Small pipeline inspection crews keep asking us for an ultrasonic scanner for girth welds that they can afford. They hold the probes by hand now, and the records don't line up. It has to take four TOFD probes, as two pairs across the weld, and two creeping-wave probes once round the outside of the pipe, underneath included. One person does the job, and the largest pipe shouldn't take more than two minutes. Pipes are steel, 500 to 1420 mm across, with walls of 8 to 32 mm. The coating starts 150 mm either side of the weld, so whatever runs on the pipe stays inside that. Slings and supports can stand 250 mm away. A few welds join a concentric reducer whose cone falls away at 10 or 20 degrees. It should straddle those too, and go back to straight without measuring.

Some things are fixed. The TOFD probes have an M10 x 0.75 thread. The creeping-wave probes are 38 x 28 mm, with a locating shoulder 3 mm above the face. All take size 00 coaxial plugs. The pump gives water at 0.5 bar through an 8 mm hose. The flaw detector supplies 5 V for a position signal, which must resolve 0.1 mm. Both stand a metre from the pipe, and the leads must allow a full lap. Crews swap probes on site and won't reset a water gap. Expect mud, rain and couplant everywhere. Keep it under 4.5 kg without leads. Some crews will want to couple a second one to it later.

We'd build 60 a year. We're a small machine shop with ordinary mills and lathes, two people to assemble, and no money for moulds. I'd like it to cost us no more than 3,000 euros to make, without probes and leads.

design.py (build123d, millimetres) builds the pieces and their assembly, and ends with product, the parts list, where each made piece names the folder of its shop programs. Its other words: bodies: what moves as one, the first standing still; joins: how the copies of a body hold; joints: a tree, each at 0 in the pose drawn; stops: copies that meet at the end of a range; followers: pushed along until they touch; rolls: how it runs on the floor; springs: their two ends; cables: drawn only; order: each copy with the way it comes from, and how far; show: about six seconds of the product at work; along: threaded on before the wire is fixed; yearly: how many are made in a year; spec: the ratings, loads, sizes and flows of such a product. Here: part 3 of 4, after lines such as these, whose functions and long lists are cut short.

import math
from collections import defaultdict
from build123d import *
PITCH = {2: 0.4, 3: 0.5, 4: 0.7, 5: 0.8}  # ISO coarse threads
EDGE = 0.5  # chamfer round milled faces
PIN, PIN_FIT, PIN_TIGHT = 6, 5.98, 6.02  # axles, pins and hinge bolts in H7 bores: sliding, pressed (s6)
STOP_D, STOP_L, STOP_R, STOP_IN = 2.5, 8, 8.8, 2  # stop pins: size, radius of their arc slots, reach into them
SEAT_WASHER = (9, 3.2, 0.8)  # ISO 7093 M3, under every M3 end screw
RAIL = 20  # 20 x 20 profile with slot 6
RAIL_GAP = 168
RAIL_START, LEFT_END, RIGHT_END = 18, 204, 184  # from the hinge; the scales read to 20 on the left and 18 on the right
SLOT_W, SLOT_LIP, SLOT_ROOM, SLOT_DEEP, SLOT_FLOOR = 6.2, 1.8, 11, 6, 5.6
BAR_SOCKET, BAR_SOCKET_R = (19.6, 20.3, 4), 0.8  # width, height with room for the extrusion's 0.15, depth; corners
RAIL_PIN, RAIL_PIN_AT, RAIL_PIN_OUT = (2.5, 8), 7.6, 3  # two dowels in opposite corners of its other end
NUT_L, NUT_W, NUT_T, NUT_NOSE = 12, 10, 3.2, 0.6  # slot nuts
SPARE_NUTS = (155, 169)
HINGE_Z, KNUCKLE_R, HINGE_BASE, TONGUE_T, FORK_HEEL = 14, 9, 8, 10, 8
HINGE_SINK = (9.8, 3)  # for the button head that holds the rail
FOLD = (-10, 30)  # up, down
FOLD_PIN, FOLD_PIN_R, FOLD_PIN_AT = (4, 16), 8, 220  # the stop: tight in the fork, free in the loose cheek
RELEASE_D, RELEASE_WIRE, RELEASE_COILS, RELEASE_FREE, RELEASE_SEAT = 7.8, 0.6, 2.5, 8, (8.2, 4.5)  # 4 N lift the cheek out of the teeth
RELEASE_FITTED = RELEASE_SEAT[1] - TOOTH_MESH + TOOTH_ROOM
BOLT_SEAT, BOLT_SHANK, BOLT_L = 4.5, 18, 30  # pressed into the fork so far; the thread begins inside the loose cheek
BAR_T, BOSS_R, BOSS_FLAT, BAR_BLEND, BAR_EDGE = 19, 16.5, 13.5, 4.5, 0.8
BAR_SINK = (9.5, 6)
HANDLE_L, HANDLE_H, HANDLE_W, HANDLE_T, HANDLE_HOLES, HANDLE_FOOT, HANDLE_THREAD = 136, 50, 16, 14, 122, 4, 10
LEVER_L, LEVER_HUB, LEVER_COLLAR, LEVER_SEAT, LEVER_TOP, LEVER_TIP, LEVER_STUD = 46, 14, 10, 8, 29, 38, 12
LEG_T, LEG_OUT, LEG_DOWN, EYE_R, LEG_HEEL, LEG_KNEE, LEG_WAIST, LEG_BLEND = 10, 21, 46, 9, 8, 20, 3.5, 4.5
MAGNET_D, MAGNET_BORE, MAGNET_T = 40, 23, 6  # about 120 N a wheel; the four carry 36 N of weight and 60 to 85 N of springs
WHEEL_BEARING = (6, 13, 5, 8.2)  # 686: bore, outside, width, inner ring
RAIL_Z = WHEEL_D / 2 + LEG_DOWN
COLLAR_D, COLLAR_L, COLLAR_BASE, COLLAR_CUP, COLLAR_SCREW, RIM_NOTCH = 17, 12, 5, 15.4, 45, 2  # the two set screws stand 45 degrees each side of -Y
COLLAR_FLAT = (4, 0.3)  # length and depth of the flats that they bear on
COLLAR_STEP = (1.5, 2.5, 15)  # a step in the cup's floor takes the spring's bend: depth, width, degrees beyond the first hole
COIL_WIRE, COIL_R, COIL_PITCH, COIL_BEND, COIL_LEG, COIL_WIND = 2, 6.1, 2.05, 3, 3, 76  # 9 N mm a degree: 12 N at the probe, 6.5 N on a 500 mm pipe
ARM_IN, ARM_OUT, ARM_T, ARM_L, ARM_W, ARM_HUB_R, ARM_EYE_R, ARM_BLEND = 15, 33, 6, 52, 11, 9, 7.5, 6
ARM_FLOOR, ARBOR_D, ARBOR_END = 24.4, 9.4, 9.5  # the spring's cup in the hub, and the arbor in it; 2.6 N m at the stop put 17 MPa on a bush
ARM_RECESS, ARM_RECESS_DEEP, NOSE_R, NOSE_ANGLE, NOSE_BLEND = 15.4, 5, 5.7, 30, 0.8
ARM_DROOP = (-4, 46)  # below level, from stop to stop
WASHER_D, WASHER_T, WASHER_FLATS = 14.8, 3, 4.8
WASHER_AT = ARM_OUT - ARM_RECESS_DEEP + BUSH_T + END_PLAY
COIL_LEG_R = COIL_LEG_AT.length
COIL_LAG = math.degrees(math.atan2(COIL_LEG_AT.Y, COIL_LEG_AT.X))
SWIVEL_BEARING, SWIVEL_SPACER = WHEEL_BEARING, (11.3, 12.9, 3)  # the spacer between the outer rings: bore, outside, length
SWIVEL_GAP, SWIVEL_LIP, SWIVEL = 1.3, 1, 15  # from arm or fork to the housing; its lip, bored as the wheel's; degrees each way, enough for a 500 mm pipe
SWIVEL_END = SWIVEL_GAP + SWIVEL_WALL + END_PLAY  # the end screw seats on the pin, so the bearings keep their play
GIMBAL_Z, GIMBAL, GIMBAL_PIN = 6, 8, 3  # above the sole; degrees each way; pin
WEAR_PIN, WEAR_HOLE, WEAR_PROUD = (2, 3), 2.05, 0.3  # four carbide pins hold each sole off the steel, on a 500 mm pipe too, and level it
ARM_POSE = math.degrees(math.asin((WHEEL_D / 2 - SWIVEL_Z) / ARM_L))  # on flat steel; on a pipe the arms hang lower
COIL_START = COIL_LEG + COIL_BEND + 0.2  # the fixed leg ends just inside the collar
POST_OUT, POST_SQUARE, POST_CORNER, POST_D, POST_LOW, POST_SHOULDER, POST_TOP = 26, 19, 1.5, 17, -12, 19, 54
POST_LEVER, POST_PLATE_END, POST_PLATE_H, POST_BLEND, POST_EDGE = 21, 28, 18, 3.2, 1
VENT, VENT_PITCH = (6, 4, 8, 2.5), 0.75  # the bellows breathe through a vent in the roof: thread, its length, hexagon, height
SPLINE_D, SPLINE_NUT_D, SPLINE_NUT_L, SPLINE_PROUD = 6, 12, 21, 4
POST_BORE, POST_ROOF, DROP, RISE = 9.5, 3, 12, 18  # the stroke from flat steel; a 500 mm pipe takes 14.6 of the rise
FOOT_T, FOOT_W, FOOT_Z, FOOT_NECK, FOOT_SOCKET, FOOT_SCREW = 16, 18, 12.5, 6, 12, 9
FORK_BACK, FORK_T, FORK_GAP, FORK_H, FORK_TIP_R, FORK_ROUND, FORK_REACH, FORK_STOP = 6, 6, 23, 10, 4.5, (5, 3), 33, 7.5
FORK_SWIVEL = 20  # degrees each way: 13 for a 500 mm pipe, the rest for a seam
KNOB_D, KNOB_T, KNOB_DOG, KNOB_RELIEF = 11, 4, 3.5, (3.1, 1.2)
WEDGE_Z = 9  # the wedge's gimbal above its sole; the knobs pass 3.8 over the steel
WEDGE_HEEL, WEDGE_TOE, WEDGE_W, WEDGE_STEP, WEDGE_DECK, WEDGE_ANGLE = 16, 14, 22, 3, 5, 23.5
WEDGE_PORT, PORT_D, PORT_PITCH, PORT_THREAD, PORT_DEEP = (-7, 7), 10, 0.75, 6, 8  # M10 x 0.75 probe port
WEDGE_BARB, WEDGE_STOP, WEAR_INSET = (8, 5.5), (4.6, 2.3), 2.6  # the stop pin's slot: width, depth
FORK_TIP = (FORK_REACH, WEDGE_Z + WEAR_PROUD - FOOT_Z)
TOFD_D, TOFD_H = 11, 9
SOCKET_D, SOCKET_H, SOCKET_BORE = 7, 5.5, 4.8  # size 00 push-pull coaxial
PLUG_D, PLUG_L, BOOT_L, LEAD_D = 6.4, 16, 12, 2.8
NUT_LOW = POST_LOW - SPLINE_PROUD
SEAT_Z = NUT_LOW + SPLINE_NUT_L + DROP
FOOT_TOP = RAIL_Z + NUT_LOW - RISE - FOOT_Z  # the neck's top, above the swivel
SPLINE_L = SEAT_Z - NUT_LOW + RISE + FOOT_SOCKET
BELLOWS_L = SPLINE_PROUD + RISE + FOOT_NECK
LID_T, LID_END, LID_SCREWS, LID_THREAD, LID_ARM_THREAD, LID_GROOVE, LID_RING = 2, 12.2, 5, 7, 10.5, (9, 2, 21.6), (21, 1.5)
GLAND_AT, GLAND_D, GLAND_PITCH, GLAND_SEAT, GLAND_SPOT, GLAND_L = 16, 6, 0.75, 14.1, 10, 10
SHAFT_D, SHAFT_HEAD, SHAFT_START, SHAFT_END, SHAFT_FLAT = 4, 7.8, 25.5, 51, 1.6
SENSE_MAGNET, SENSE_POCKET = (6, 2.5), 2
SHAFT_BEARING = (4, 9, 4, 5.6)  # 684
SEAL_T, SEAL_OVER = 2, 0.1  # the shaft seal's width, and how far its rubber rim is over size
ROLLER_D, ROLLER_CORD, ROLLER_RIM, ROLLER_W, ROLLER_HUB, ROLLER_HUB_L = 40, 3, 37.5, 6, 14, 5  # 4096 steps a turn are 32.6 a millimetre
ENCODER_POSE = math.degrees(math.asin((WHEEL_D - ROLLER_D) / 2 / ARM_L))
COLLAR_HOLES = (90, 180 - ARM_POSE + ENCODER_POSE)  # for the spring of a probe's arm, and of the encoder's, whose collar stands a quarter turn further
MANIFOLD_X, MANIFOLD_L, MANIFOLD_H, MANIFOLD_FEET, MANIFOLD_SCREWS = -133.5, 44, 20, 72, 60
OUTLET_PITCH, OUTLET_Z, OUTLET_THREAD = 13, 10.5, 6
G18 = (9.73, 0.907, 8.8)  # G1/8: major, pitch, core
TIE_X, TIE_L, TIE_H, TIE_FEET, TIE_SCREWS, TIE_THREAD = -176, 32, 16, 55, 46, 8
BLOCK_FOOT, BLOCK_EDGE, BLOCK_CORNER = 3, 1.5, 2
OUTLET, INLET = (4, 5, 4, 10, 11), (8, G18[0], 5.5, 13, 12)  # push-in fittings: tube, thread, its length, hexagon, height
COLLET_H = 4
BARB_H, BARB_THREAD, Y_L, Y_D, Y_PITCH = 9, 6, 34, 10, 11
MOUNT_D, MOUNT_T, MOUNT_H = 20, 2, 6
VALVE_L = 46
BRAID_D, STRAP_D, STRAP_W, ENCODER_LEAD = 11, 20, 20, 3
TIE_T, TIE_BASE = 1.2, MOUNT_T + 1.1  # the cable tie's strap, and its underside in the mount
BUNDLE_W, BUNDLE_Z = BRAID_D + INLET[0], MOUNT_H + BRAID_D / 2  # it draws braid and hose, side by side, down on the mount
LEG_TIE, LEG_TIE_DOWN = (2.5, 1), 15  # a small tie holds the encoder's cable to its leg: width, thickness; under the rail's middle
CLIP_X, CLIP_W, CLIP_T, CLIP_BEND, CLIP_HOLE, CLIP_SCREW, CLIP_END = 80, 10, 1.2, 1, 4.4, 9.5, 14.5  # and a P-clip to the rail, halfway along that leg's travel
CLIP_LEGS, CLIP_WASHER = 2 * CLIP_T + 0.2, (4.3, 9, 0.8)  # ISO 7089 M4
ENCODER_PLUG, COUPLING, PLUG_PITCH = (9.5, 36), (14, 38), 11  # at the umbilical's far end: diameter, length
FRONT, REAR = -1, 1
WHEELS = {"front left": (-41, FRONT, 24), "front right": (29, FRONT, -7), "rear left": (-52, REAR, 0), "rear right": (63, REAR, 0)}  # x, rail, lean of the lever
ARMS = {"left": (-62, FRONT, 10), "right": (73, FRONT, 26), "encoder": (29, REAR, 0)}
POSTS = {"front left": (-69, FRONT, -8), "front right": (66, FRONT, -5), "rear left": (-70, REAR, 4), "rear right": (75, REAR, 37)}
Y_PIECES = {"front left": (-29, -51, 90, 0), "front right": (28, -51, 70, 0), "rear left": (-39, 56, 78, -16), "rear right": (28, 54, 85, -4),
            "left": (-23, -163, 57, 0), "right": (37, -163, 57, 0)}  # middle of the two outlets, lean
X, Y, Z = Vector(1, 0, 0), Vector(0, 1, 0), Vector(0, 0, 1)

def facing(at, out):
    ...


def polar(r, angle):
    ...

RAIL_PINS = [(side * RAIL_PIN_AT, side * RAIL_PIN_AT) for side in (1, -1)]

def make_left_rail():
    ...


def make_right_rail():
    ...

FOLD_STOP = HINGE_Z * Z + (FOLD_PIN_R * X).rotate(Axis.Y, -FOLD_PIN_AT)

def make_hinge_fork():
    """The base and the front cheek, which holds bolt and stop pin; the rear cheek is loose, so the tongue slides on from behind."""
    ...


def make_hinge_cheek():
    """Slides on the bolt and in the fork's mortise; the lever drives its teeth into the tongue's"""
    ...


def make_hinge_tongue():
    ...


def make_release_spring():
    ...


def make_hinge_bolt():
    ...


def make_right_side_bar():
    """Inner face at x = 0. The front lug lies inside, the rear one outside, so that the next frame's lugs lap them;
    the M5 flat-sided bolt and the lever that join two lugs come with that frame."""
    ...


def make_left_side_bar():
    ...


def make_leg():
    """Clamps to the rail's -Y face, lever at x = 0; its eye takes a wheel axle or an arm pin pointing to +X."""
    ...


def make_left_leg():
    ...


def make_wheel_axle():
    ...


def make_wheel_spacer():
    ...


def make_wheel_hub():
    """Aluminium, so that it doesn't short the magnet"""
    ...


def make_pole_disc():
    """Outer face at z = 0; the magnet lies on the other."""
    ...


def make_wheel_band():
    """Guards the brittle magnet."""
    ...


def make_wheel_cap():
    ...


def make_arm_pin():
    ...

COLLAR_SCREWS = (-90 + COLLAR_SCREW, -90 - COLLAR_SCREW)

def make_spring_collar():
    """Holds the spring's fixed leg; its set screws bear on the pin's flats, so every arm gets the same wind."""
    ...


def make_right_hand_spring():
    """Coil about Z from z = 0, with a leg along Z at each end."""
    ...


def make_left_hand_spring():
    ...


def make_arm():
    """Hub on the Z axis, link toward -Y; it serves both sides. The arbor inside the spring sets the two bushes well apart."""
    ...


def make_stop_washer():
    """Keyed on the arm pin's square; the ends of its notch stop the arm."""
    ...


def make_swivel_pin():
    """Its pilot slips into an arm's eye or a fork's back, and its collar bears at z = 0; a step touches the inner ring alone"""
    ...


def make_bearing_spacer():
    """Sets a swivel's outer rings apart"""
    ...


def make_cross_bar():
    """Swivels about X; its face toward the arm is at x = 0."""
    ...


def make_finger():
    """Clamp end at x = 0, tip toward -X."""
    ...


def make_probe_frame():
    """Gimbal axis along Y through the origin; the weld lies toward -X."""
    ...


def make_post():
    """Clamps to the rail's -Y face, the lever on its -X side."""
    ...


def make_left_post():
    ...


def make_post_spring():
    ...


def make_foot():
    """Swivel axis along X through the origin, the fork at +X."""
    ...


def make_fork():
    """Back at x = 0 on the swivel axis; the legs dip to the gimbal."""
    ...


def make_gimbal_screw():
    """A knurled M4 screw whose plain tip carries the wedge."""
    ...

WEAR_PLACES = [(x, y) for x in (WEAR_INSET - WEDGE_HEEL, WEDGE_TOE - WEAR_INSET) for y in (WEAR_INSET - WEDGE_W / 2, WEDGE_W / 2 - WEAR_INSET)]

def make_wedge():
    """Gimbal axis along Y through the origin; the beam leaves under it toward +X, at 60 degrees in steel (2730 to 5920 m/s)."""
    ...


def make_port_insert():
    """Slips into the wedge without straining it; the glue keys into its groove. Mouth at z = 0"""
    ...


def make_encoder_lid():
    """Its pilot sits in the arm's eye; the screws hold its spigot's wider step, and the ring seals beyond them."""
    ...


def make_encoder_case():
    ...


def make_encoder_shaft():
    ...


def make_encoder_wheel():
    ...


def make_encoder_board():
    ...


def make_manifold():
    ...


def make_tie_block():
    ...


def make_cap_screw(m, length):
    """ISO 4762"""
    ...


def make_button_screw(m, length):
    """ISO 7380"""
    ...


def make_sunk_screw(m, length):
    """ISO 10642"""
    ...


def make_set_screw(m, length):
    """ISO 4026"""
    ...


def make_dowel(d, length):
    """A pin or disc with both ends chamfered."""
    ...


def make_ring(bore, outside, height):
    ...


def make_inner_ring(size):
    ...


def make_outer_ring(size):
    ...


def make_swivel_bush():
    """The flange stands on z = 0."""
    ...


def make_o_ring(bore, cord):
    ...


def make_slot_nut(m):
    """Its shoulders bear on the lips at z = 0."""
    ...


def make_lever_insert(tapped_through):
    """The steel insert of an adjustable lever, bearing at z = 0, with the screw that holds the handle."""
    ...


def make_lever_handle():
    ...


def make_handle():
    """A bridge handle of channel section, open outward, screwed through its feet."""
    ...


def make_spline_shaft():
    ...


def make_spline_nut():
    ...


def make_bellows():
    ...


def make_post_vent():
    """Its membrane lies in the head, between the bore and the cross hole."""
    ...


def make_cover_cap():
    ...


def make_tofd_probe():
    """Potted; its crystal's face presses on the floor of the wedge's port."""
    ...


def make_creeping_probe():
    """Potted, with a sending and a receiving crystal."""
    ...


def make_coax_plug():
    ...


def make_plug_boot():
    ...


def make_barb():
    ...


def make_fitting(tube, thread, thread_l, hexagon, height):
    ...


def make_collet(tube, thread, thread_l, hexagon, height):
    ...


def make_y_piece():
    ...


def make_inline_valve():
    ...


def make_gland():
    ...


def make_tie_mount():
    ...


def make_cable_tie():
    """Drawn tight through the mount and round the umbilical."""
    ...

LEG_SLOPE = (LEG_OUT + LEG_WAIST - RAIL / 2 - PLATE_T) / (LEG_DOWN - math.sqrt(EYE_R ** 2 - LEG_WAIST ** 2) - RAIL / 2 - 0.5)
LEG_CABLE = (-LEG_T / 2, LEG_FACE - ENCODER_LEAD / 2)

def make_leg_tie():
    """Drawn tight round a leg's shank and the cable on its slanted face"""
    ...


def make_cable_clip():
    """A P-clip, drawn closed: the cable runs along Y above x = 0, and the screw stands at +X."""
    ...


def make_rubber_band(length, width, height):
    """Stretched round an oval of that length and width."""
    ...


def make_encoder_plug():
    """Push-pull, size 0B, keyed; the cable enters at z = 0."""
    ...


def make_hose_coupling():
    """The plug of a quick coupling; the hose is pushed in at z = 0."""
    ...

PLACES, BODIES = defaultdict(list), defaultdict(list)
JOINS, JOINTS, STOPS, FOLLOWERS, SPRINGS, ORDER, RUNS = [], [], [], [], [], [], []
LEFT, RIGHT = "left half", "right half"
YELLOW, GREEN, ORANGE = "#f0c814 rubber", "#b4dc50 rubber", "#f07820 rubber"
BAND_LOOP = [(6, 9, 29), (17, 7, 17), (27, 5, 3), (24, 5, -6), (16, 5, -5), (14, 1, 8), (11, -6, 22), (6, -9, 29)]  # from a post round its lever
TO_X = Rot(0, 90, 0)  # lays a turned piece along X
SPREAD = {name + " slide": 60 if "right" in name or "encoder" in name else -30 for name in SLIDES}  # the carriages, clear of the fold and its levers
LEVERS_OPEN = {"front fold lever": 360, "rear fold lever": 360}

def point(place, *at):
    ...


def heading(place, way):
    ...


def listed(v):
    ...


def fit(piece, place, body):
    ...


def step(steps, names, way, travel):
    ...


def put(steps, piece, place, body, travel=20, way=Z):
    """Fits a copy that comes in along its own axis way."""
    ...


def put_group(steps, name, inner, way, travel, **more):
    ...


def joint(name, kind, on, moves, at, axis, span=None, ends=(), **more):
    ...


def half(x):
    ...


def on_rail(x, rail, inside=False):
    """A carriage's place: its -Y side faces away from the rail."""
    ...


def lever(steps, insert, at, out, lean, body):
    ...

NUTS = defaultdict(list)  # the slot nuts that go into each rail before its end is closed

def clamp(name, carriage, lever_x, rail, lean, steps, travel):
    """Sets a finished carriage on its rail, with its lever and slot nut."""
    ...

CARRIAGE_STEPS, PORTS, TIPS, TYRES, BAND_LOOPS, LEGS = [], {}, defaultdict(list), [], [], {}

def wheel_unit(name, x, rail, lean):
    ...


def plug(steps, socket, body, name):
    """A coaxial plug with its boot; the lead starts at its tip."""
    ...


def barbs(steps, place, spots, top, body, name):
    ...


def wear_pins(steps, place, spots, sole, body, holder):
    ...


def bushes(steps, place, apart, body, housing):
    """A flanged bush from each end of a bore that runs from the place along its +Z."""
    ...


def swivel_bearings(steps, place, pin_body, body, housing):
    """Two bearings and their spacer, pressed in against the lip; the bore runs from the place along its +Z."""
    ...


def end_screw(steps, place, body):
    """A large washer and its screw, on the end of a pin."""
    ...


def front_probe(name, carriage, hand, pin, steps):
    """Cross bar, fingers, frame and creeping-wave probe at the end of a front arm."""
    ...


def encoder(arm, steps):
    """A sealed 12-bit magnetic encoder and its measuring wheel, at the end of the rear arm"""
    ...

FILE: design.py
def arm_unit(name, x, rail, lean):
    link, hand = name + " arm", -1 if name == "left" else 1
    fixed, carriage, steps, hub = link + " carriage", on_rail(x, rail), [], []
    pose = ENCODER_POSE if name == "encoder" else ARM_POSE
    axis = carriage * Pos(0, -LEG_OUT, -LEG_DOWN) * Rot(0, 90 * hand, 0)
    arm = axis * Rot(0, 0, hand * pose)
    quarters = int(name == "encoder")  # its collar stands a quarter turn further, and its pin half a turn
    collar = axis * Rot(0, 0, -hand * COLLAR_SCREW - 90 * quarters)
    leg_hole = polar(COIL_LEG_R, COLLAR_HOLES[quarters])
    coil = collar * Rot(0, 0, COLLAR_HOLES[quarters] - hand * COIL_LAG) * Pos(0, 0, COIL_START)
    eye = arm * facing((0, -ARM_L, ARM_OUT - ARM_T), -Z)
    LEGS[name] = put(steps, "Leg" if hand > 0 else "Left leg", carriage, fixed), carriage, fixed
    put(steps, "Arm pin", axis * Pos(0, 0, -LEG_T) * Rot(0, 0, 90 + 180 * quarters), fixed, 48, -Z)
    put(steps, "Spring collar", collar, fixed, 38)
    for angle in COLLAR_SCREWS:
        out = Vector(*polar(1, angle))
        put(steps, "Set screw M3x5", collar * facing(out * (PIN_FIT / 2 - COLLAR_FLAT[1] + 5) + Z * COLLAR_BASE / 2, out), fixed, 8)
    spring = put(steps, "Left-hand spring" if hand > 0 else "Right-hand spring", coil, fixed, 35)
    link_name = put(hub, "Arm", arm, link)
    bushes(hub, arm * Pos(0, 0, ARBOR_END), ARM_OUT - ARM_RECESS_DEEP - ARBOR_END, link, link_name)
    pin = put(hub, "Stop pin", arm * Pos(0, STOP_R - ARM_L, ARM_OUT - ARM_T - SWIVEL_GAP - STOP_IN), link, 12)
    JOINS.append([pin, link_name, "press"])
    if name != "encoder":
        put(hub, "Swivel pin", eye, link, 8)
        put(hub, "Sunk screw M4x8", arm * Pos(0, -ARM_L, ARM_OUT), link, 12)
    # The bare arm takes the spring's leg hanging back, and is the lever that winds it; the stop washer then keeps the wind.
    put_group(steps, link + " link", hub, heading(axis, Z), 26, turn={"at": listed(axis.position), "axis": listed(heading(carriage, X)), "angle": COIL_WIND})
    washer = put(steps, "Stop washer", axis * Pos(0, 0, WASHER_AT + WASHER_T * (hand < 0)) * Rot(0, 90 - 90 * hand, 0), fixed, 8, hand * Z)
    end_screw(steps, axis * Pos(0, 0, WASHER_AT + WASHER_T), fixed)
    if name == "encoder":
        encoder(arm, steps)
    else:
        front_probe(name, carriage, hand, pin, steps)
    clamp(link, carriage, 0, rail, lean, steps, {"from": listed(heading(carriage, -Y)), "travel": 60})
    joint(link, "hinge", fixed, link, point(axis, 0, 0, ARM_FLOOR), heading(carriage, X), [round(a - pose, 1) for a in ARM_DROOP], [(washer, link_name)] * 2, lifted=True)
    SPRINGS.append({"copy": spring, "from": [fixed, listed(point(collar, *leg_hole, COLLAR_BASE - COLLAR_STEP[0] - COIL_LEG))], "to": [link, listed(point(arm, 0, COIL_LEG_R, ARM_FLOOR + COIL_LEG))]})


def post_unit(name, x, rail, lean):
    unit, plunger, swivel, probe_body = name + " post", name + " plunger", name + " fork", name + " probe"
    fixed, carriage = unit + " carriage", on_rail(x, rail, inside=True)
    hand = 1 if heading(carriage, X).X * x < 0 else -1  # the lever lies outboard
    centre = carriage * Pos(0, -POST_OUT, 0)
    foot = Pos(centre.position.X, centre.position.Y, FOOT_Z) * Rot(0, 0, 180 * (x > 0))
    fork = foot * Pos(FOOT_T / 2 + SWIVEL_GAP, 0, 0)
    gimbal = fork * Pos(FORK_TIP[0], 0, FORK_TIP[1])
    port = gimbal * Pos(WEDGE_PORT[0], 0, WEDGE_PORT[1]) * Rot(0, -WEDGE_ANGLE, 0)
    steps, spline, shoe, yoke, holder = [], [], [], [], []
    post = put(steps, "Post" if hand > 0 else "Left post", carriage, fixed)
    spring = put(steps, "Post spring", centre * Pos(0, 0, SEAT_Z + SEAT_WASHER[2]), fixed, 65, -Z)
    nut = fit("Spline nut", centre * Pos(0, 0, NUT_LOW), fixed)
    spline.append({"put": [nut, fit("Spline shaft", foot * Pos(0, 0, FOOT_TOP - FOOT_SOCKET), plunger)]})
    washer = put(spline, "Seat washer", centre * Pos(0, 0, SEAT_Z), plunger, 5)
    put(spline, "Cap screw M3x8", centre * Pos(0, 0, SEAT_Z + SEAT_WASHER[2]), plunger, 12)
    put_group(steps, name + " spline", spline, -Z, 45)
    put(steps, "Set screw M3x8", centre * facing((0, SPLINE_NUT_D / 2 - EDGE + 8, 0), Y), fixed, 14)
    bellows = put(steps, "Bellows", centre * Pos(0, 0, POST_LOW - BELLOWS_L), fixed, 35, -Z)
    foot_name = put(shoe, "Foot", foot, plunger)
    swivel_bearings(shoe, foot * facing((FOOT_T / 2, 0, 0), -X), swivel, plunger, foot_name)
    fork_name = put(yoke, "Fork", fork, swivel)
    put(yoke, "Swivel pin", fork * facing((0, 0, 0), -X), swivel, 8)
    put(yoke, "Button screw M4x8", fork * facing((FORK_BACK, 0, 0), X), swivel, 12)
    pin = put(yoke, "Stop pin", fork * Pos(-SWIVEL_GAP - STOP_IN, STOP_R, 0) * TO_X, swivel, 10, -Z)
    limit = put(yoke, "Stop pin", gimbal * facing((-FORK_STOP, FORK_GAP / 2 + FORK_T, 0), -Y), swivel, 12, -Z)
    JOINS.extend([name, fork_name, "press"] for name in (pin, limit))
    wedge = put(holder, "Wedge", gimbal, probe_body)
    wear_pins(holder, gimbal, WEAR_PLACES, -WEDGE_Z, probe_body, wedge)
    barbs(holder, gimbal, [(WEDGE_BARB[0], side * WEDGE_BARB[1]) for side in (-1, 1)], WEDGE_DECK, probe_body, name)
    JOINS.append([put(holder, "Port insert", port, probe_body, 10), wedge, "glue"])
    probe = put(holder, "TOFD probe", port, probe_body, 10)
    JOINS.append([plug(holder, port * Pos(0, 0, TOFD_H + SOCKET_H), probe_body, name), probe, "press"])
    put_group(yoke, probe_body, holder, heading(gimbal, X), 30)
    for side in (-1, 1):
        put(yoke, "Gimbal screw", gimbal * facing((0, side * (FORK_GAP / 2 + FORK_T), 0), side * Y), swivel, 14)
    put_group(shoe, swivel, yoke, heading(foot, X), 16)
    put(shoe, "Button screw M4x8", fork * facing((-SWIVEL_END, 0, 0), -X), swivel, 12)
    JOINS.append([put(shoe, "Cover cap", foot * facing((-FOOT_T / 2, 0, 0), -X), plunger, 6), foot_name, "press"])
    put_group(steps, name + " foot", shoe, -Z, 30)
    put(steps, "Set screw M3x5", foot * facing((0, 0.3 - SPLINE_D / 2 - 5, FOOT_TOP - FOOT_SCREW), -Y), plunger, 10)
    band = put(steps, "Green band" if rail == FRONT else "Orange band", centre * Pos(0, 0, POST_SHOULDER + 8), fixed, 30)
    JOINS.append([band, post, "tie"])
    put(steps, "Post vent", centre * Pos(0, 0, POST_TOP), fixed, 8)
    BAND_LOOPS.append((GREEN if rail == FRONT else ORANGE, [(fixed, point(centre, -hand * out, y, z)) for out, y, z in BAND_LOOP]))
    clamp(unit, carriage, -hand * POST_LEVER, rail, lean, steps, {"path": [listed(heading(carriage, -Y) * 20), [0, 0, 130]]})
    joint(plunger, "slide", fixed, plunger, point(centre, 0, 0, NUT_LOW), Z, (-DROP, RISE), [(washer, nut), (foot_name, nut)], lifted=True)
    joint(name + " swivel", "hinge", plunger, swivel, fork.position, X, (-FORK_SWIVEL, FORK_SWIVEL), [(pin, foot_name)] * 2, lifted=True, holds_by="load")
    joint(name + " gimbal", "hinge", swivel, probe_body, gimbal.position, Y, (-GIMBAL, GIMBAL), [(limit, wedge)] * 2, lifted=True, holds_by="load")
    SPRINGS.append({"copy": spring, "from": [plunger, listed(point(centre, 0, 0, SEAT_Z + SEAT_WASHER[2]))], "to": [fixed, listed(point(centre, 0, 0, POST_TOP - POST_ROOF))]})
    SPRINGS.append({"copy": bellows, "from": [plunger, listed(point(centre, 0, 0, POST_LOW - BELLOWS_L))], "to": [fixed, listed(point(centre, 0, 0, POST_LOW))]})


TOP = RAIL_Z + RAIL / 2
MANIFOLD = Pos(MANIFOLD_X, FRONT * RAIL_GAP / 2, TOP)
TIE_BLOCK = Pos(TIE_X, REAR * RAIL_GAP / 2, TOP)
HINGE = Plane(HINGE_Z * Z, x_dir=X, z_dir=Y).location
CLIP_SEAT = Pos(CLIP_X, REAR * RAIL_GAP / 2, TOP)
CLIP = CLIP_SEAT * Rot(0, 0, 90) * Pos(-CLIP_SCREW, 0, 0)


def frame_half(body, side):
    steps, end = [], LEFT_END if side < 0 else RIGHT_END
    bar = Pos(side * end, 0, RAIL_Z)
    put(steps, "Left side bar" if side < 0 else "Right side bar", bar, body)
    for rail in (FRONT, REAR):
        place, loaded = Pos(0, rail * RAIL_GAP / 2, RAIL_Z), []
        rail_name = put(loaded, "Left rail" if side < 0 else "Right rail", place, body)
        for x, nut in sorted(NUTS[body, rail]):
            step(loaded, [nut], side * X, round(end + BAR_SOCKET[2] - x + NUT_L))
        for y, z in RAIL_PINS:
            JOINS.append([put(loaded, "Rail pin", place * facing((side * (RAIL_START + RAIL_PIN[1] - RAIL_PIN_OUT), y, z), -side * X), body, 10), rail_name, "press"])
        if side < 0:
            pinned = []
            fork = put(pinned, "Hinge fork", place, body)
            JOINS.append([put(pinned, "Hinge bolt", place * HINGE * Pos(0, 0, -RAIL / 2), body, 35, -Z), fork, "press"])
            JOINS.append([put(pinned, "Fold pin", place * facing(FOLD_STOP - FOLD_PIN[1] / 2 * Y, Y), body, 30), fork, "press"])
            put_group(loaded, f"hinge fork {rail}", pinned, X, 8)
        else:
            put(loaded, "Hinge tongue", place, body, 8, -X)
        put(loaded, "Button screw M5x16", place * facing((side * (RAIL_START - HINGE_BASE + HINGE_SINK[1]), 0, 0), -side * X), body, 40)
        put_group(steps, f"{body} rail {rail}", loaded, -side * X, 10)
        put(steps, "Cap screw M5x20", place * facing((side * (end + BAR_T - BAR_SINK[1]), 0, 0), side * X), body, 35)
    handle = bar * Pos(side * BAR_T / 2, 0, RAIL / 2)
    put(steps, "Handle", handle, body)
    for y in (-HANDLE_HOLES / 2, HANDLE_HOLES / 2):
        put(steps, "Cap screw M5x12", handle * Pos(0, y, HANDLE_FOOT), body, 55)
    return steps

def frame():
    """The right half slides onto the bolts' tapered tips, which take up 1.5 of misalignment; each lever then draws its own tongue home."""
    ORDER.extend(frame_half(LEFT, -1))
    put_group(ORDER, RIGHT, frame_half(RIGHT, 1), Y, 30)
    for k, (handle, rail, lean) in enumerate(zip(LEVERS_OPEN, (FRONT, REAR), (0, -5)), 1):
        place, body, tongue = Pos(0, rail * RAIL_GAP / 2, RAIL_Z), handle.replace("lever", "cheek"), f"Hinge tongue-{k}"
        hinge, seat = place * HINGE, TONGUE_T / 2 - RELEASE_SEAT[1]
        spring = put(ORDER, "Release spring", hinge * Pos(0, 0, seat), LEFT, 22)
        cheek = put(ORDER, "Hinge cheek", place, body, 18, Y)
        nut = lever(ORDER, "Tapped lever insert", point(hinge, 0, 0, RAIL / 2), Y, lean, handle)
        joint(handle, "screw", LEFT, handle, hinge.position, Y, (0, 360 * math.ceil((BOLT_L - RAIL) / PITCH[5])), [(nut, cheek)], pitch=PITCH[5], comes_out=True, after=SPREAD)
        joint(body, "slide", LEFT, body, hinge.position, Y, (0, PITCH[5]), [(cheek, tongue), (cheek, nut)])  # as far as the lever's first turn
        FOLLOWERS.append({"joint": body, "between": [cheek, nut], "toward": 1})
        SPRINGS.append({"copy": spring, "from": [RIGHT, listed(point(hinge, 0, 0, seat))], "to": [body, listed(point(hinge, 0, 0, seat + RELEASE_FITTED))]})
    joint("fold", "hinge", LEFT, RIGHT, (0, FRONT * RAIL_GAP / 2, RAIL_Z + HINGE_Z), Y, FOLD, [("Fold pin-2", tongue)] * 2,
          holds_by=[cheek, tongue], lifted=True, after={**SPREAD, **LEVERS_OPEN})


def fitting(name, place):
    step(ORDER, [fit(name, place, LEFT), fit(name + " collet", place, LEFT)], heading(place, Z), 8)


def blocks():
    put(ORDER, "Manifold", MANIFOLD, LEFT)
    put(ORDER, "Gallery plug", MANIFOLD * facing((MANIFOLD_L / 2, 0, OUTLET_Z), X), LEFT, 8)
    fitting("Inlet fitting", MANIFOLD * Pos(0, 0, MANIFOLD_H))
    for side in (FRONT, REAR):
        for k in (-1, 0, 1):
            fitting("Outlet fitting", MANIFOLD * Plane((k * OUTLET_PITCH, side * RAIL / 2, OUTLET_Z), x_dir=X, z_dir=side * Y).location)
    put(ORDER, "Tie block", TIE_BLOCK, LEFT)
    for block, screws in ((MANIFOLD, MANIFOLD_SCREWS), (TIE_BLOCK, TIE_SCREWS)):
        for side in (-1, 1):
            put(ORDER, "Cap screw M3x8", block * Pos(side * screws / 2, 0, BLOCK_FOOT), LEFT, 30)
    mount = put(ORDER, "Tie mount", TIE_BLOCK * Pos(0, 0, TIE_H), LEFT)
    put(ORDER, "Sunk screw M3x8", TIE_BLOCK * Pos(0, 0, TIE_H + MOUNT_T + 0.6), LEFT, 15)
    tie = fit("Cable tie", TIE_BLOCK * Pos(0, 0, TIE_H + TIE_BASE), LEFT)
    ORDER.append({"put": [tie], "in_place": "tied"})
    JOINS.append([tie, mount, "linked"])
    put(ORDER, "Cable clip", CLIP, RIGHT)
    put(ORDER, "Clip washer", CLIP_SEAT * Pos(0, 0, CLIP_LEGS), RIGHT, 8)
    put(ORDER, "Button screw M4x8", CLIP_SEAT * Pos(0, 0, CLIP_LEGS + CLIP_WASHER[2]), RIGHT, 12)
    for x in SPARE_NUTS:  # a set screw lifts each against the lips
        put(ORDER, "Set screw M3x5", Pos(x, FRONT * RAIL_GAP / 2, TOP - SLOT_DEEP + 5), RIGHT, 8)


def scanner():
    for unit, settings in ((wheel_unit, WHEELS), (arm_unit, ARMS), (post_unit, POSTS)):
        for name, setting in settings.items():
            unit(name, *setting)
    seats = [(3, block * Pos(side * screws / 2, 0, 0)) for block, screws in ((MANIFOLD, MANIFOLD_SCREWS), (TIE_BLOCK, TIE_SCREWS)) for side in (-1, 1)]
    for m, seat in seats + [(4, CLIP_SEAT)] + [(3, Pos(x, FRONT * RAIL_GAP / 2, TOP)) for x in SPARE_NUTS]:  # the nuts in the top slots
        x, y, _ = seat.position
        NUTS[half(x), FRONT if y < 0 else REAR].append((abs(x), fit(f"Slot nut M{m}", seat * Pos(0, 0, -SLOT_LIP), half(x))))
    frame()
    ORDER.extend(CARRIAGE_STEPS)
    blocks()


# ================================================================ hoses and leads
HOSE, COAX, BRAID, SLEEVE = "clear plastic", "black rubber", "#16171a plastic", "#55535c plastic"
BRANCHES = {  # the manifold's outlet (place, side), and the loop from there to the Y-piece
    "left": (-1, FRONT, [(-147, -138, 94), (-150, -165, 126), (-147, -190, 180), (-118, -196, 219), (-73, -185, 219), (-32, -172, 194), (-16, -164, 145)]),
    "right": (0, FRONT, [(-132, -138, 93), (-131, -165, 118), (-126, -190, 167), (-104, -197, 200), (-48, -179, 204), (-2, -166, 176), (27, -161, 130)]),
    "front right": (1, FRONT, [(-120, -140, 86), (-119, -180, 88), (-108, -214, 101), (-80, -228, 112), (-46, -220, 118), (-8, -193, 123), (26, -150, 134), (37, -110, 141), (35, -72, 140)]),
    "front left": (-1, REAR, [(-163, -22, 103), (-175, 10, 126), (-173, 22, 156), (-158, 21, 186), (-105, -8, 213), (-72, -26, 199), (-44, -43, 166)]),
    "rear left": (0, REAR, [(-129, -35, 95), (-120, -10, 107), (-121, 20, 113), (-135, 55, 110), (-153, 90, 116), (-146, 101, 145), (-114, 88, 153), (-76, 68, 143)]),
    "rear right": (1, REAR, [(-128, -12, 100), (-136, 28, 117), (-129, 51, 141), (-108, 62, 166), (-70, 66, 186), (-32, 64, 186), (3, 60, 167)])}
LEADS = {  # from the plug's boot to the sleeve
    "left": [(-20, -151, 104), (-13, -135, 126), (-3, -112, 140), (4, -75, 149), (-3, -35, 153), (-37, 3, 160)],
    "right": [(33, -152, 104), (25, -136, 123), (12, -102, 138), (9, -70, 145), (0, -30, 149), (-36, 8, 157)],
    "front left": [(-52, -52, 88), (-44, -60, 118), (-18, -62, 138), (-8, -35, 146), (-38, 3, 156)],
    "front right": [(56, -46, 78), (92, -42, 92), (112, -36, 110), (100, -27, 131), (66, -19, 140), (7, 0, 149), (-40, 10, 161)],
    "rear left": [(-56, 47, 106), (-34, 45, 134), (-2, 44, 143), (13, 56, 146), (0, 66, 152), (-41, 46, 157)],
    "rear right": [(50, 46, 80), (24, 42, 112), (14, 48, 138), (34, 50, 146), (50, 40, 141), (36, 26, 143), (-6, 24, 152), (-42, 16, 159)]}
TIE_Z = TOP + TIE_H + BUNDLE_Z
HOSE_OUT, ENCODER_OUT, SLACK = (BRAID_D + INLET[0]) / 2, (BRAID_D + ENCODER_LEAD) / 2, 3  # hose and encoder cable run beside the braid, looser between the straps
ENCODER_NOOK = -35  # under the cable tie the encoder's cable lies between braid and hose, so far round from the hose
# The umbilical is 6 m long from the tie block to its plugs: the 4.46 m lap of a 1420 mm pipe, and 1.5 m to the flaw detector and the pump.
# What is spare lies on the floor in a hank of two layers, its end in the middle
HANK_AT, HANK_RADII, HANK_PITCH, HANK_STEP, HANK_STEPS, HANK_TAIL = (-440, 105, 10), (135, 110), 16, 45, 50, 45  # layers; rise a turn; degrees a step; the tail's bend


def hank():
    """Up the outer layer, down the inner one and in toward the middle; the hose lies outside."""
    outs = [Vector(*polar(1, 90 + k * HANK_STEP)) for k in range(HANK_STEPS + 4)]
    turns = [Vector(HANK_AT) + HANK_RADII[2 * k > HANK_STEPS] * outs[k] + min(k, HANK_STEPS - k) * HANK_PITCH * HANK_STEP / 360 * Z for k in range(HANK_STEPS + 1)]
    tail = [turns[-1] + HANK_TAIL * (out - outs[HANK_STEPS]) for out in outs[HANK_STEPS + 1:]]
    return list(zip(turns + tail, outs))


UMBILICAL = [  # the braid's middle and the side that the hose lies on: from the heat-shrink where the leads enter, over the tie block, to the breakout
    ((-76, 22, 162), -Y), ((-123, 42, 159), -Y), ((-148, 53, 147), -X - Y), ((-164, 64, 126), -X), ((TIE_X + INLET[0] / 2, RAIL_GAP / 2, TIE_Z), -X),
    ((-167, 122, 130), -X - 2 * Z), ((-143, 150, 159), -Z), ((-93, 180, 176), -Z), ((-44, 194, 179), -Z), ((10, 210, 172), -Z), ((66, 222, 145), -Z),
    ((111, 240, 91), Y / 2 - X - Z), ((119, 252, 44), 2 * Y - X), ((84, 270, 13), Y), ((26, 296, 11), Y), ((-80, 324, 6), Y), ((-171, 302, 11), Y),
    ((-245, 268, 7), Y), ((-275, 251, 7), Y), ((-350, 238, 7), Y), *hank()]
AT_TIE, AT_VALVE, STRAPS = 4, 9, (8, 10, 11, 14, 16, *range(20, len(UMBILICAL) - 1, 3))  # counted along it
# The encoder's cable is held at the leg, at the clip and under the cable tie. Its three free lengths allow the arm's swing, the carriage's travel and the fold,
# and each is too short to hang down to the steel; a pull on the umbilical ends at the tie
ENCODER_LOOPS = ([(18, 154, 59), (21, 141, 63), (29, 122, 42), (32, 113, 42)],
                 [(40, 103, 67), (46, 100, 79), (62, 96, 86), (92, 99, 86), (98, 84, 83)],
                 [(45, 79, 85), (21, 93, 92), (1, 101, 94), (-52, 106, 80), (-120, 104, 78), (-143, 92, 88), (-152, 73, 98), (-168, 70, 101)])
VALVE = Plane((12, 209, 159), x_dir=Vector(0.24, -0.97, 0), z_dir=Vector(0.97, 0.24, -0.25)).location
FAN_L, BAND_Z = 55, Y_L - 14


def headings(points):
    """The direction of a path at each of its points."""
    legs = [(b - a).normalized() for a, b in zip(points, points[1:])]
    return [(before + after).normalized() for before, after in zip(legs[:1] + legs, legs + legs[-1:])]


def umbilical(out=0, turn=0, slack=0):
    """The stations of a line that runs so far from the braid's middle, turned about it from the hose's side."""
    points = [Vector(at) for at, _ in UMBILICAL]
    ways = [Y if k == AT_TIE else way for k, way in enumerate(headings(points))]
    sections = [Plane(at, x_dir=side - way * side.dot(way), z_dir=way) for at, (_, side), way in zip(points, UMBILICAL, ways)]
    return [(LEFT, section.from_local_coords(polar(out + slack * (k not in (AT_TIE, *STRAPS)), turn)), section.z_dir) for k, section in enumerate(sections)]


def far_end(k, d):
    """Place k in the row of plugs that lie on the floor beyond the breakout; its Z points away from the breakout"""
    _, at, way = umbilical()[-1]
    at += FAN_L * way + k * PLUG_PITCH * way.cross(Z)
    return facing((at.X, at.Y, d / 2), way)


def run(d, finish, *stations):
    """A hose or lead through (body, point) or (body, point, direction); a bare point hangs on the left half."""
    stations = [s if isinstance(s, tuple) and isinstance(s[0], str) else (LEFT, s) for s in stations]
    points = [Vector(s[1]) for s in stations]
    RUNS.append({"d": d, "finish": finish, "through": [[s[0], listed(at), listed(Vector(s[2]).normalized() if len(s) > 2 else way)]
                                                       for s, at, way in zip(stations, points, headings(points))]})
    return RUNS[-1]["through"]


def wrap(d, finish, width, station):
    """A strap or marker round a run."""
    body, at, way = station
    run(d, finish, *[(body, Vector(at) + end * width / 2 * Vector(way), way) for end in (-1, 1)])


def water():
    """From the umbilical through valve and manifold to the two barbs of each probe."""
    along, hose, coupling = heading(VALVE, Z), umbilical(HOSE_OUT, 0, SLACK), far_end(5.5, COUPLING[0])
    put(ORDER, "Hose coupling", coupling, LEFT, 30)
    put(ORDER, "Inline valve", VALVE, LEFT, 30, X)
    run(INLET[0], HOSE, (LEFT, point(VALVE, 0, 0, 8), along), (LEFT, point(VALVE, 0, 0, VALVE_L / 2), along),
        *hose[AT_VALVE + 1:], *[(LEFT, point(coupling, 0, 0, z), heading(coupling, Z)) for z in (0, INLET[4])])
    run(INLET[0], HOSE, (LEFT, point(MANIFOLD, 0, 0, MANIFOLD_H + 2), Z), (LEFT, point(MANIFOLD, 0, 0, MANIFOLD_H + INLET[4] + COLLET_H), Z),
        (-131, -81, 155), (-133, -68, 189), (-146, -30, 218), (-163, 5, 220), (-181, 36, 198), (-189, 54, 155), (-185, 62, 122),
        *hose[AT_TIE:AT_VALVE], (LEFT, point(VALVE, 0, 0, -VALVE_L / 2), along), (LEFT, point(VALVE, 0, 0, -8), along))
    for name, (x, y, z, lean) in Y_PIECES.items():
        body, place = name + (" probe" if name in ARMS else " post carriage"), Pos(x, y, z) * Rot(0, lean, 0)
        piece, down = put(ORDER, "Y-piece", place, body, 40), heading(place, -Z)
        k, side, loop = BRANCHES[name]
        outlet = [(LEFT, point(MANIFOLD, k * OUTLET_PITCH, side * (RAIL / 2 + out), OUTLET_Z), side * Y) for out in (2, OUTLET[4] + COLLET_H)]
        run(OUTLET[0], HOSE, *outlet, *loop, (body, point(place, 0, 0, Y_L), down), (body, point(place, 0, 0, Y_L - 12), down))
        for s, (wedge, barb) in zip((-1, 1), PORTS[name]):
            run(OUTLET[0], HOSE, *[(body, point(place, 0, s * Y_PITCH / 2, up), down) for up in (12, 0)], (wedge, barb + (BARB_H - 3) * Z, -Z), (wedge, barb, -Z))
        for k in range(2 * (name in ARMS)):  # the front Y-pieces are banded to their probes' leads
            band = fit("Yellow band", place * Pos(0, 0, BAND_Z + 5 * k), body)
            ORDER.append({"put": [band], "in_place": "tied"})
            JOINS.append([band, piece, "tie"])


def wiring():
    """Eight leads fill the braid, seven round one, and each ends in its own plug; the encoder has a cable and a plug of its own."""
    ring = LEAD_D / 2 / math.sin(math.pi / 7)
    cores = sorted([(0, 0)] + [(ring, 360 * k / 7) for k in range(7)], key=lambda core: polar(*core)[0])
    leads = [(name, k, tip) for name in LEADS for k, tip in enumerate(sorted(TIPS[name], key=lambda t: t[1].X))]
    for n, ((name, k, (body, start, up, tip)), core) in enumerate(zip(leads, cores)):
        side = 2 * k - 1 if name in ARMS else 0
        banded = [(body, Vector(Y_PIECES[name][:3]) + (side * (Y_D + LEAD_D) / 2, 0, BAND_Z + 4), Z)] if side else []
        plug(ORDER, far_end(n - 4, PLUG_D) * Pos(0, 0, PLUG_L + BOOT_L) * Rot(180, 0, 0), LEFT, "far end")
        _, end, back, boot = TIPS["far end"][-1]
        through = run(LEAD_D, COAX, (body, start, up), (body, tip, up), *banded, *[Vector(p) + (side * LEAD_D / 2, 0, 0) for p in LEADS[name]],
                      *umbilical(*core), (LEFT, boot + 10 * back, -back), (LEFT, boot, -back), (LEFT, end, -back))
        if not side:  # the TOFD leads wear a clip-on marker near each end
            wrap(5.5, YELLOW, 4, through[3])
            wrap(5.5, YELLOW, 4, through[-3])
        elif k:  # heat-shrink over the pair
            run(7, SLEEVE, *LEADS[name][:2])
    body, start, up, tip = TIPS["encoder"][0]
    socket, braid = far_end(4, ENCODER_PLUG[0]), umbilical()
    put(ORDER, "Encoder plug", socket, LEFT, 30)
    leg, carriage, fixed = LEGS["encoder"]
    tie = fit("Leg tie", carriage * Pos(0, 0, -LEG_TIE_DOWN), fixed)
    ORDER.append({"put": [tie], "in_place": "tied"})
    JOINS.append([tie, leg, "tie"])
    swing, travel, fold = ENCODER_LOOPS
    run(ENCODER_LEAD, COAX, (body, start, up), (body, tip, up), *[(body if k < 2 else fixed, at) for k, at in enumerate(swing)],
        (fixed, point(carriage, *LEG_CABLE, -LEG_TIE_DOWN - LEG_TIE[0] / 2), heading(carriage, Z + LEG_SLOPE * Y)),
        *[(fixed if k < 3 else RIGHT, at) for k, at in enumerate(travel)],
        *[(RIGHT, point(CLIP, 0, end * CLIP_W / 2, CLIP_T + ENCODER_LEAD / 2), -X) for end in (-1, 1)], *[(half(at[0]), at) for at in fold],
        umbilical(ENCODER_OUT, ENCODER_NOOK)[AT_TIE], *umbilical(ENCODER_OUT, -90, SLACK / 2)[AT_TIE + 1:], (LEFT, socket.position, heading(socket, Z)))
    run(BRAID_D, SLEEVE, *braid[:2])
    run(BRAID_D, BRAID, *braid[1:-1])
    run(BRAID_D, SLEEVE, *braid[-2:])
    wrap(STRAP_D, BRAID, STRAP_W, braid[AT_TIE - 1])  # hook-and-loop straps
    for k in STRAPS:
        wrap(STRAP_D, BRAID, STRAP_W, umbilical(INLET[0] / 2)[k])
    run(2, COAX, (TIE_X - BUNDLE_W / 2 - 3, RAIL_GAP / 2, TIE_Z + 1), (-200, 84, 119), (-206, 84, 138), (-205, 84, 158), (-201, 84, 174))  # the cable tie's tail
    for colour, loop in BAND_LOOPS:
        run(2.5, colour, *loop)


scanner()
water()
wiring()


def copies(piece, shape):
    return [place * shape for place in PLACES[piece]]


if __name__ == "__main__":
    assembly = Compound(children=[
        *copies("Left rail", make_left_rail()),  # Left rail
        *copies("Right rail", make_right_rail()),  # Right rail
        *copies("Rail pin", make_dowel(*RAIL_PIN)),  # Rail pin
        *copies("Hinge fork", make_hinge_fork()),  # Hinge fork
        *copies("Hinge cheek", make_hinge_cheek()),  # Hinge cheek
        *copies("Hinge tongue", make_hinge_tongue()),  # Hinge tongue
        *copies("Release spring", make_release_spring()),  # Release spring
        *copies("Hinge bolt", make_hinge_bolt()),  # Hinge bolt
        *copies("Left side bar", make_left_side_bar()),  # Left side bar
        *copies("Right side bar", make_right_side_bar()),  # Right side bar
        *copies("Handle", make_handle()),  # Handle
        *copies("Leg", make_leg()),  # Leg
        *copies("Left leg", make_left_leg()),  # Left leg
        *copies("Lever insert", make_lever_insert(False)),  # Lever insert
        *copies("Lever handle", make_lever_handle()),  # Lever handle
        *copies("Tapped lever insert", make_lever_insert(True)),  # Tapped lever insert
        *copies("Tapped lever handle", make_lever_handle()),  # Tapped lever handle
        *copies("Slot nut M5", make_slot_nut(5)),  # Slot nut M5
        *copies("Slot nut M4", make_slot_nut(4)),  # Slot nut M4
        *copies("Slot nut M3", make_slot_nut(3)),  # Slot nut M3
        *copies("Wheel axle", make_wheel_axle()),  # Wheel axle
        *copies("Wheel spacer", make_wheel_spacer()),  # Wheel spacer
        *copies("Wheel hub", make_wheel_hub()),  # Wheel hub
        *copies("Pole disc", make_pole_disc()),  # Pole disc
        *copies("Ring magnet", make_ring(MAGNET_BORE, MAGNET_D, MAGNET_T)),  # Ring magnet
        *copies("Wheel band", make_wheel_band()),  # Wheel band
        *copies("Wheel cap", make_wheel_cap()),  # Wheel cap
        *copies("Wheel bearing inner ring", make_inner_ring(WHEEL_BEARING)),  # Wheel bearing inner ring
        *copies("Wheel bearing outer ring", make_outer_ring(WHEEL_BEARING)),  # Wheel bearing outer ring
        *copies("Arm pin", make_arm_pin()),  # Arm pin
        *copies("Spring collar", make_spring_collar()),  # Spring collar
        *copies("Right-hand spring", make_right_hand_spring()),  # Right-hand spring
        *copies("Left-hand spring", make_left_hand_spring()),  # Left-hand spring
        *copies("Arm", make_arm()),  # Arm
        *copies("Stop washer", make_stop_washer()),  # Stop washer
        *copies("Swivel bush", make_swivel_bush()),  # Swivel bush
        *copies("Swivel pin", make_swivel_pin()),  # Swivel pin
        *copies("Swivel bearing inner ring", make_inner_ring(SWIVEL_BEARING)),  # Swivel bearing inner ring
        *copies("Swivel bearing outer ring", make_outer_ring(SWIVEL_BEARING)),  # Swivel bearing outer ring
        *copies("Bearing spacer", make_bearing_spacer()),  # Bearing spacer
        *copies("Cross bar", make_cross_bar()),  # Cross bar
        *copies("Finger", make_finger()),  # Finger
        *copies("Probe frame", make_probe_frame()),  # Probe frame
        *copies("Creeping-wave probe", make_creeping_probe()),  # Creeping-wave probe
        *copies("Post", make_post()),  # Post
        *copies("Left post", make_left_post()),  # Left post
        *copies("Post spring", make_post_spring()),  # Post spring
        *copies("Spline nut", make_spline_nut()),  # Spline nut
        *copies("Spline shaft", make_spline_shaft()),  # Spline shaft
        *copies("Seat washer", make_ring(SEAT_WASHER[1], SEAT_WASHER[0], SEAT_WASHER[2])),  # Seat washer
        *copies("Bellows", make_bellows()),  # Bellows
        *copies("Post vent", make_post_vent()),  # Post vent
        *copies("Foot", make_foot()),  # Foot
        *copies("Cover cap", make_cover_cap()),  # Cover cap
        *copies("Fork", make_fork()),  # Fork
        *copies("Gimbal screw", make_gimbal_screw()),  # Gimbal screw
        *copies("Wedge", make_wedge()),  # Wedge
        *copies("Port insert", make_port_insert()),  # Port insert
        *copies("Wear pin", make_dowel(*WEAR_PIN)),  # Wear pin
        *copies("TOFD probe", make_tofd_probe()),  # TOFD probe
        *copies("Coax plug", make_coax_plug()),  # Coax plug
        *copies("Plug boot", make_plug_boot()),  # Plug boot
        *copies("Hose barb", make_barb()),  # Hose barb
        *copies("Encoder case", make_encoder_case()),  # Encoder case
        *copies("Encoder lid", make_encoder_lid()),  # Encoder lid
        *copies("Lid O-ring", make_o_ring(*LID_RING)),  # Lid O-ring
        *copies("Encoder shaft", make_encoder_shaft()),  # Encoder shaft
        *copies("Sensor magnet", make_dowel(*SENSE_MAGNET)),  # Sensor magnet
        *copies("Encoder bearing inner ring", make_inner_ring(SHAFT_BEARING)),  # Encoder bearing inner ring
        *copies("Encoder bearing outer ring", make_outer_ring(SHAFT_BEARING)),  # Encoder bearing outer ring
        *copies("Shaft seal", make_ring(SHAFT_D, SHAFT_BEARING[1] + SEAL_OVER, SEAL_T)),  # Shaft seal
        *copies("Encoder wheel", make_encoder_wheel()),  # Encoder wheel
        *copies("Encoder tyre", make_o_ring(ROLLER_D - 2 * ROLLER_CORD, ROLLER_CORD)),  # Encoder tyre
        *copies("Encoder board", make_encoder_board()),  # Encoder board
        *copies("Cable gland", make_gland()),  # Cable gland
        *copies("Manifold", make_manifold()),  # Manifold
        *copies("Gallery plug", make_set_screw(5, 5)),  # Gallery plug
        *copies("Inlet fitting", make_fitting(*INLET)),  # Inlet fitting
        *copies("Inlet fitting collet", make_collet(*INLET)),  # Inlet fitting collet
        *copies("Outlet fitting", make_fitting(*OUTLET)),  # Outlet fitting
        *copies("Outlet fitting collet", make_collet(*OUTLET)),  # Outlet fitting collet
        *copies("Y-piece", make_y_piece()),  # Y-piece
        *copies("Inline valve", make_inline_valve()),  # Inline valve
        *copies("Encoder plug", make_encoder_plug()),  # Encoder plug
        *copies("Hose coupling", make_hose_coupling()),  # Hose coupling
        *copies("Tie block", make_tie_block()),  # Tie block
        *copies("Tie mount", make_tie_mount()),  # Tie mount
        *copies("Cable tie", make_cable_tie()),  # Cable tie
        *copies("Leg tie", make_leg_tie()),  # Leg tie
        *copies("Cable clip", make_cable_clip()),  # Cable clip
        *copies("Clip washer", make_ring(*CLIP_WASHER)),  # Clip washer
        *copies("Yellow band", make_rubber_band(Y_D + 2 * LEAD_D + 2, Y_D, 4)),  # Yellow band
        *copies("Green band", make_ring(POST_D, POST_D + 2, 4)),  # Green band
        *copies("Orange band", make_ring(POST_D, POST_D + 2, 4)),  # Orange band
        *copies("Stop pin", make_dowel(STOP_D, STOP_L)),  # Stop pin
        *copies("Fold pin", make_dowel(*FOLD_PIN)),  # Fold pin
        *copies("Dowel 3x8", make_dowel(GIMBAL_PIN, 8)),  # Dowel 3x8
        *copies("Cap screw M2x5", make_cap_screw(2, 5)),  # Cap screw M2x5
        *copies("Cap screw M3x8", make_cap_screw(3, 8)),  # Cap screw M3x8
        *copies("Cap screw M3x12", make_cap_screw(3, 12)),  # Cap screw M3x12
        *copies("Cap screw M5x12", make_cap_screw(5, 12)),  # Cap screw M5x12
        *copies("Cap screw M5x20", make_cap_screw(5, 20)),  # Cap screw M5x20
        *copies("Button screw M3x8", make_button_screw(3, 8)),  # Button screw M3x8
        *copies("Button screw M4x8", make_button_screw(4, 8)),  # Button screw M4x8
        *copies("Button screw M5x16", make_button_screw(5, 16)),  # Button screw M5x16
        *copies("Sunk screw M2x8", make_sunk_screw(2, 8)),  # Sunk screw M2x8
        *copies("Sunk screw M3x8", make_sunk_screw(3, 8)),  # Sunk screw M3x8
        *copies("Sunk screw M4x8", make_sunk_screw(4, 8)),  # Sunk screw M4x8
        *copies("Sunk screw M4x12", make_sunk_screw(4, 12)),  # Sunk screw M4x12
        *copies("Set screw M3x5", make_set_screw(3, 5)),  # Set screw M3x5
        *copies("Set screw M3x8", make_set_screw(3, 8)),  # Set screw M3x8
    ])

SATIN, GREY, DARK, STEEL = "#b9bdc1 anodised aluminium", "#858c8f anodised aluminium", "#62686b anodised aluminium", "stainless steel"


def made(name, finish, material="aluminium 6061-T6", **more):
    return {name: {"folder": name.lower().replace(" ", "_").replace("-", "_"), "material": material, "finish": finish, **more}}


def bought(name, what, material, finish, grams, *threads, **more):
    return {name: {"bought": what, "material": material, "finish": finish, "grams": grams, **({"threads": list(threads)} if threads else {}), **more}}


def standard(name, what, finish=STEEL):
    return {name: {"bought": what, "finish": finish}}


def thread(male, d, z0, z1, pitch=None):
    return {"male": male, "d": d, "pitch": pitch or PITCH[d], "from": [0, 0, z0], "to": [0, 0, z1]}


LEVER, TAPPED_LEVER = "adjustable clamping lever M5 x 12, lever 45 mm, zinc", "adjustable clamping lever M5 tapped, lever 45 mm, zinc"
SPLINE = f"ball spline slide 6 mm, nut 12 x 21, shaft {SPLINE_L}"
COAX_PLUG = "coaxial push-pull plug size 00, 50 ohm, with bend relief"
FITTINGS = {"Inlet fitting": ("push-in fitting G1/8, 8 mm tube, inner hexagon, sealing ring, 10 bar", INLET, 14, G18[1]), "Outlet fitting": ("push-in fitting M5, 4 mm tube, inner hexagon, sealing ring, 10 bar", OUTLET, 6, None)}

LIFTED = {**{name + " arm": -12 for name in ("left", "right")}, **{name + " plunger": 10 for name in POSTS},
          **{f"{name} {axis}": 5 for name in Y_PIECES for axis in ("swivel", "gimbal")}}

product = {
    "name": "Ultrasonic girth-weld scanner, six probes",
    "yearly": 60,
    "pieces": {
        **made("Left rail", GREY, "aluminium 6063-T6"), **made("Right rail", GREY, "aluminium 6063-T6"),
        **made("Hinge fork", GREY), **made("Hinge cheek", GREY), **made("Hinge tongue", DARK), **made("Release spring", STEEL, "stainless spring steel 301"),
        **made("Hinge bolt", STEEL, "stainless steel 303", threads=[thread(True, 5, BOLT_SHANK + 1.5, BOLT_L)]),
        **made("Left side bar", DARK), **made("Right side bar", DARK),
        **made("Leg", SATIN), **made("Left leg", SATIN),
        **made("Wheel axle", STEEL, "stainless steel 303"), **made("Wheel spacer", STEEL, "stainless steel 303"),
        **made("Wheel hub", GREY), **made("Wheel cap", "#202022 anodised aluminium"),
        **made("Pole disc", "#141416 zinc steel", "mild steel S235"), **made("Wheel band", "black plastic", "PA12"),
        **made("Arm pin", STEEL, "stainless steel 303"), **made("Spring collar", STEEL, "stainless steel 303"),
        **made("Right-hand spring", STEEL, "stainless spring steel 301"), **made("Left-hand spring", STEEL, "stainless spring steel 301"),
        **made("Arm", SATIN), **made("Stop washer", STEEL, "stainless steel 304"), **made("Swivel pin", STEEL, "stainless steel 303"),
        **made("Bearing spacer", STEEL, "stainless steel 303"),
        **made("Cross bar", SATIN), **made("Finger", SATIN), **made("Probe frame", SATIN),
        **made("Post", SATIN), **made("Left post", SATIN), **made("Post spring", STEEL, "stainless spring steel 301"),
        **made("Foot", SATIN), **made("Fork", SATIN, threads=[{**thread(False, 4, 0, 0), "from": [FORK_REACH, s * FORK_GAP / 2, FORK_TIP[1]], "to": [FORK_REACH, s * (FORK_GAP / 2 + FORK_T), FORK_TIP[1]]} for s in (-1, 1)]),
        **made("Gimbal screw", STEEL, "stainless steel 303", threads=[thread(True, 4, -KNOB_RELIEF[1], EDGE - FORK_T)]),
        **made("Wedge", "clear", "acrylic"), **made("Port insert", "brass", "brass C360"),
        **made("Encoder case", SATIN), **made("Encoder lid", SATIN), **made("Encoder wheel", SATIN),
        **made("Encoder shaft", STEEL, "stainless steel 303"), **made("Encoder board", "green plastic", "FR4"),
        **made("Manifold", GREY), **made("Tie block", DARK),
        **bought("Handle", "bridge handle, holes 122 apart, polyamide", "PA6-GF30", "black plastic", 33),
        **bought("Lever insert", LEVER, "stainless steel 303", "blackened steel", 11, thread(True, 5, 0, -LEVER_STUD)),
        **bought("Lever handle", LEVER, "zinc", "black paint", 28),
        **bought("Tapped lever insert", TAPPED_LEVER, "stainless steel 303", "blackened steel", 8, thread(False, 5, 0, LEVER_STUD)),
        **bought("Tapped lever handle", TAPPED_LEVER, "zinc", "black paint", 28),
        **bought("Slot nut M5", "T-slot nut for 20 x 20 profile, slot 6, M5, slide-in", "stainless steel 304", STEEL, 2.5, thread(False, 5, NUT_NOSE, -NUT_T)),
        **bought("Slot nut M4", "T-slot nut for 20 x 20 profile, slot 6, M4, slide-in", "stainless steel 304", STEEL, 2.7, thread(False, 4, NUT_NOSE, -NUT_T)),
        **bought("Slot nut M3", "T-slot nut for 20 x 20 profile, slot 6, M3, slide-in", "stainless steel 304", STEEL, 2.8, thread(False, 3, NUT_NOSE, -NUT_T)),
        **bought("Ring magnet", "ring magnet 40 x 23 x 6, all +-0.1, magnetised along, neodymium N42", "neodymium", "nickel", 38),
        **standard("Wheel bearing inner ring", "BEARING 686"), **standard("Wheel bearing outer ring", "BEARING 686"),
        **standard("Swivel bearing inner ring", "BEARING 686"), **standard("Swivel bearing outer ring", "BEARING 686"),
        **standard("Encoder bearing inner ring", "BEARING 684"), **standard("Encoder bearing outer ring", "BEARING 684"),
        **bought("Swivel bush", "flanged plain bush 6 x 7 x 6, flange 9, plastic", "acetal (POM)", "dark grey plastic", 0.1),
        **bought("Spline nut", SPLINE, "stainless steel 420", STEEL, 12), **bought("Spline shaft", SPLINE, "stainless steel 420", STEEL, 12, thread(False, 3, SPLINE_L, SPLINE_L - 9)),
        **bought("Seat washer", "large washer ISO7093 M3, 9 x 0.8, stainless", "stainless steel 304", STEEL, 0.35),
        **bought("Bellows", "rod bellows 12 x 18, 10 to 40 long, EPDM", "rubber EPDM", "black rubber", 1),
        **bought("Post vent", "screw-in membrane vent M6 x 0.75, splash-proof", "PA6", "black plastic", 0.3, thread(True, VENT[0], 0, -VENT[1], VENT_PITCH)),
        **bought("Cover cap", "ribbed cover cap for a 13 mm bore, head 15", "LDPE", "black plastic", 0.4),
        **bought("TOFD probe", "TOFD probe 5 MHz, 6 mm crystal, M10 x 0.75, coaxial socket size 00", "stainless steel 304", STEEL, 9, thread(True, PORT_D, 1, 1 - PORT_THREAD, PORT_PITCH)),
        **bought("Creeping-wave probe", "twin-crystal creeping-wave probe 2.5 MHz, 38 x 28, shoulder 3 +-0.02 above its face, two coaxial sockets size 00", "stainless steel 304", STEEL, 85),
        **bought("Coax plug", COAX_PLUG, "brass", "chrome", 3.5), **bought("Plug boot", COAX_PLUG, "TPU", "black rubber", 0.3),
        **bought("Wear pin", "carbide wear pin 2 x 3", "tungsten carbide", "dark grey steel", 0.14),
        **bought("Hose barb", "hose barb M3 for 4 x 2.5 mm tube", "brass", "nickel", 0.8, thread(True, 3, 0, -BARB_THREAD)),
        **{key: value for name, (what, size, grams, pitch) in FITTINGS.items() for key, value in (
            bought(name, what, "brass", "nickel", grams, thread(True, size[1], 0, -size[2], pitch)) | bought(name + " collet", what, "acetal (POM)", "black plastic", 0.3)).items()},
        **bought("Y-piece", "push-in Y union, 4 mm tube, 10 bar", "PBT-GF30", "black plastic", 5),
        **bought("Inline valve", "push-in inline ball valve, 8 mm tube, 10 bar", "PBT-GF30", "black plastic", 18),
        **bought("Encoder plug", "push-pull plug size 0B, 4 pins, keyed, cable 3 mm", "brass", "chrome", 8),
        **bought("Hose coupling", "quick coupling plug with push-in end, 8 mm tube, 10 bar", "acetal (POM)", "black plastic", 4),
        **bought("Cable gland", "miniature cable gland M6 x 0.75, cable 3 mm, IP68", "brass", "nickel", 3.5, thread(True, GLAND_D, 0, -3, GLAND_PITCH)),
        **bought("Shaft seal", "rotary shaft seal 4 x 9 x 2, NBR", "rubber NBR", "black rubber", 0.2),
        **bought("Tie mount", "cable tie saddle, round foot 20, screw M3", "PA6", "black plastic", 1),
        **bought("Cable tie", "cable tie 4.6 x 200, nylon", "PA6", "black plastic", 1.4),
        **bought("Leg tie", "black nylon cable tie 2.5 x 100, drawn round a square shank", "PA6", "black plastic", 0.2),
        **bought("Cable clip", "nylon P-clip 3 mm, 10 wide, M4, black", "PA6", "black plastic", 0.5, flexible=True), **standard("Clip washer", "ISO7089 M4"),
        **bought("Yellow band", "rubber band 4 x 1, yellow", "rubber NR", YELLOW, 0.3),
        **bought("Green band", "rubber band 4 x 1, green", "rubber NR", GREEN, 0.3),
        **bought("Orange band", "rubber band 4 x 1, orange", "rubber NR", ORANGE, 0.3),
        **bought("Sensor magnet", "encoder magnet 6 x 2.5, magnetised across its diameter, neodymium N35", "neodymium", "nickel", 0.5),
        **standard("Lid O-ring", "ORING 21x1.5", "black rubber"),

        **bought("Encoder tyre", "round tyre ring, cord 3, bore 32 stretched to 34, NBR", "rubber NBR", "black rubber", 1),
        **bought("Stop pin", "hardened dowel pin 2.5 m6 x 8, stainless, ISO 8734", "hardened stainless steel 420, 50 HRC", STEEL, 0.3),
        **bought("Rail pin", "hardened dowel pin 2.5 m6 x 8, stainless, ISO 8734", "hardened stainless steel 420, 50 HRC", STEEL, 0.3),
        **bought("Fold pin", "hardened dowel pin 4 m6 x 16, stainless, ISO 8734", "hardened stainless steel 420, 50 HRC", STEEL, 1.6),
        **standard("Dowel 3x8", "ISO2338 3x8"), **standard("Gallery plug", "ISO4026 M5x5"),
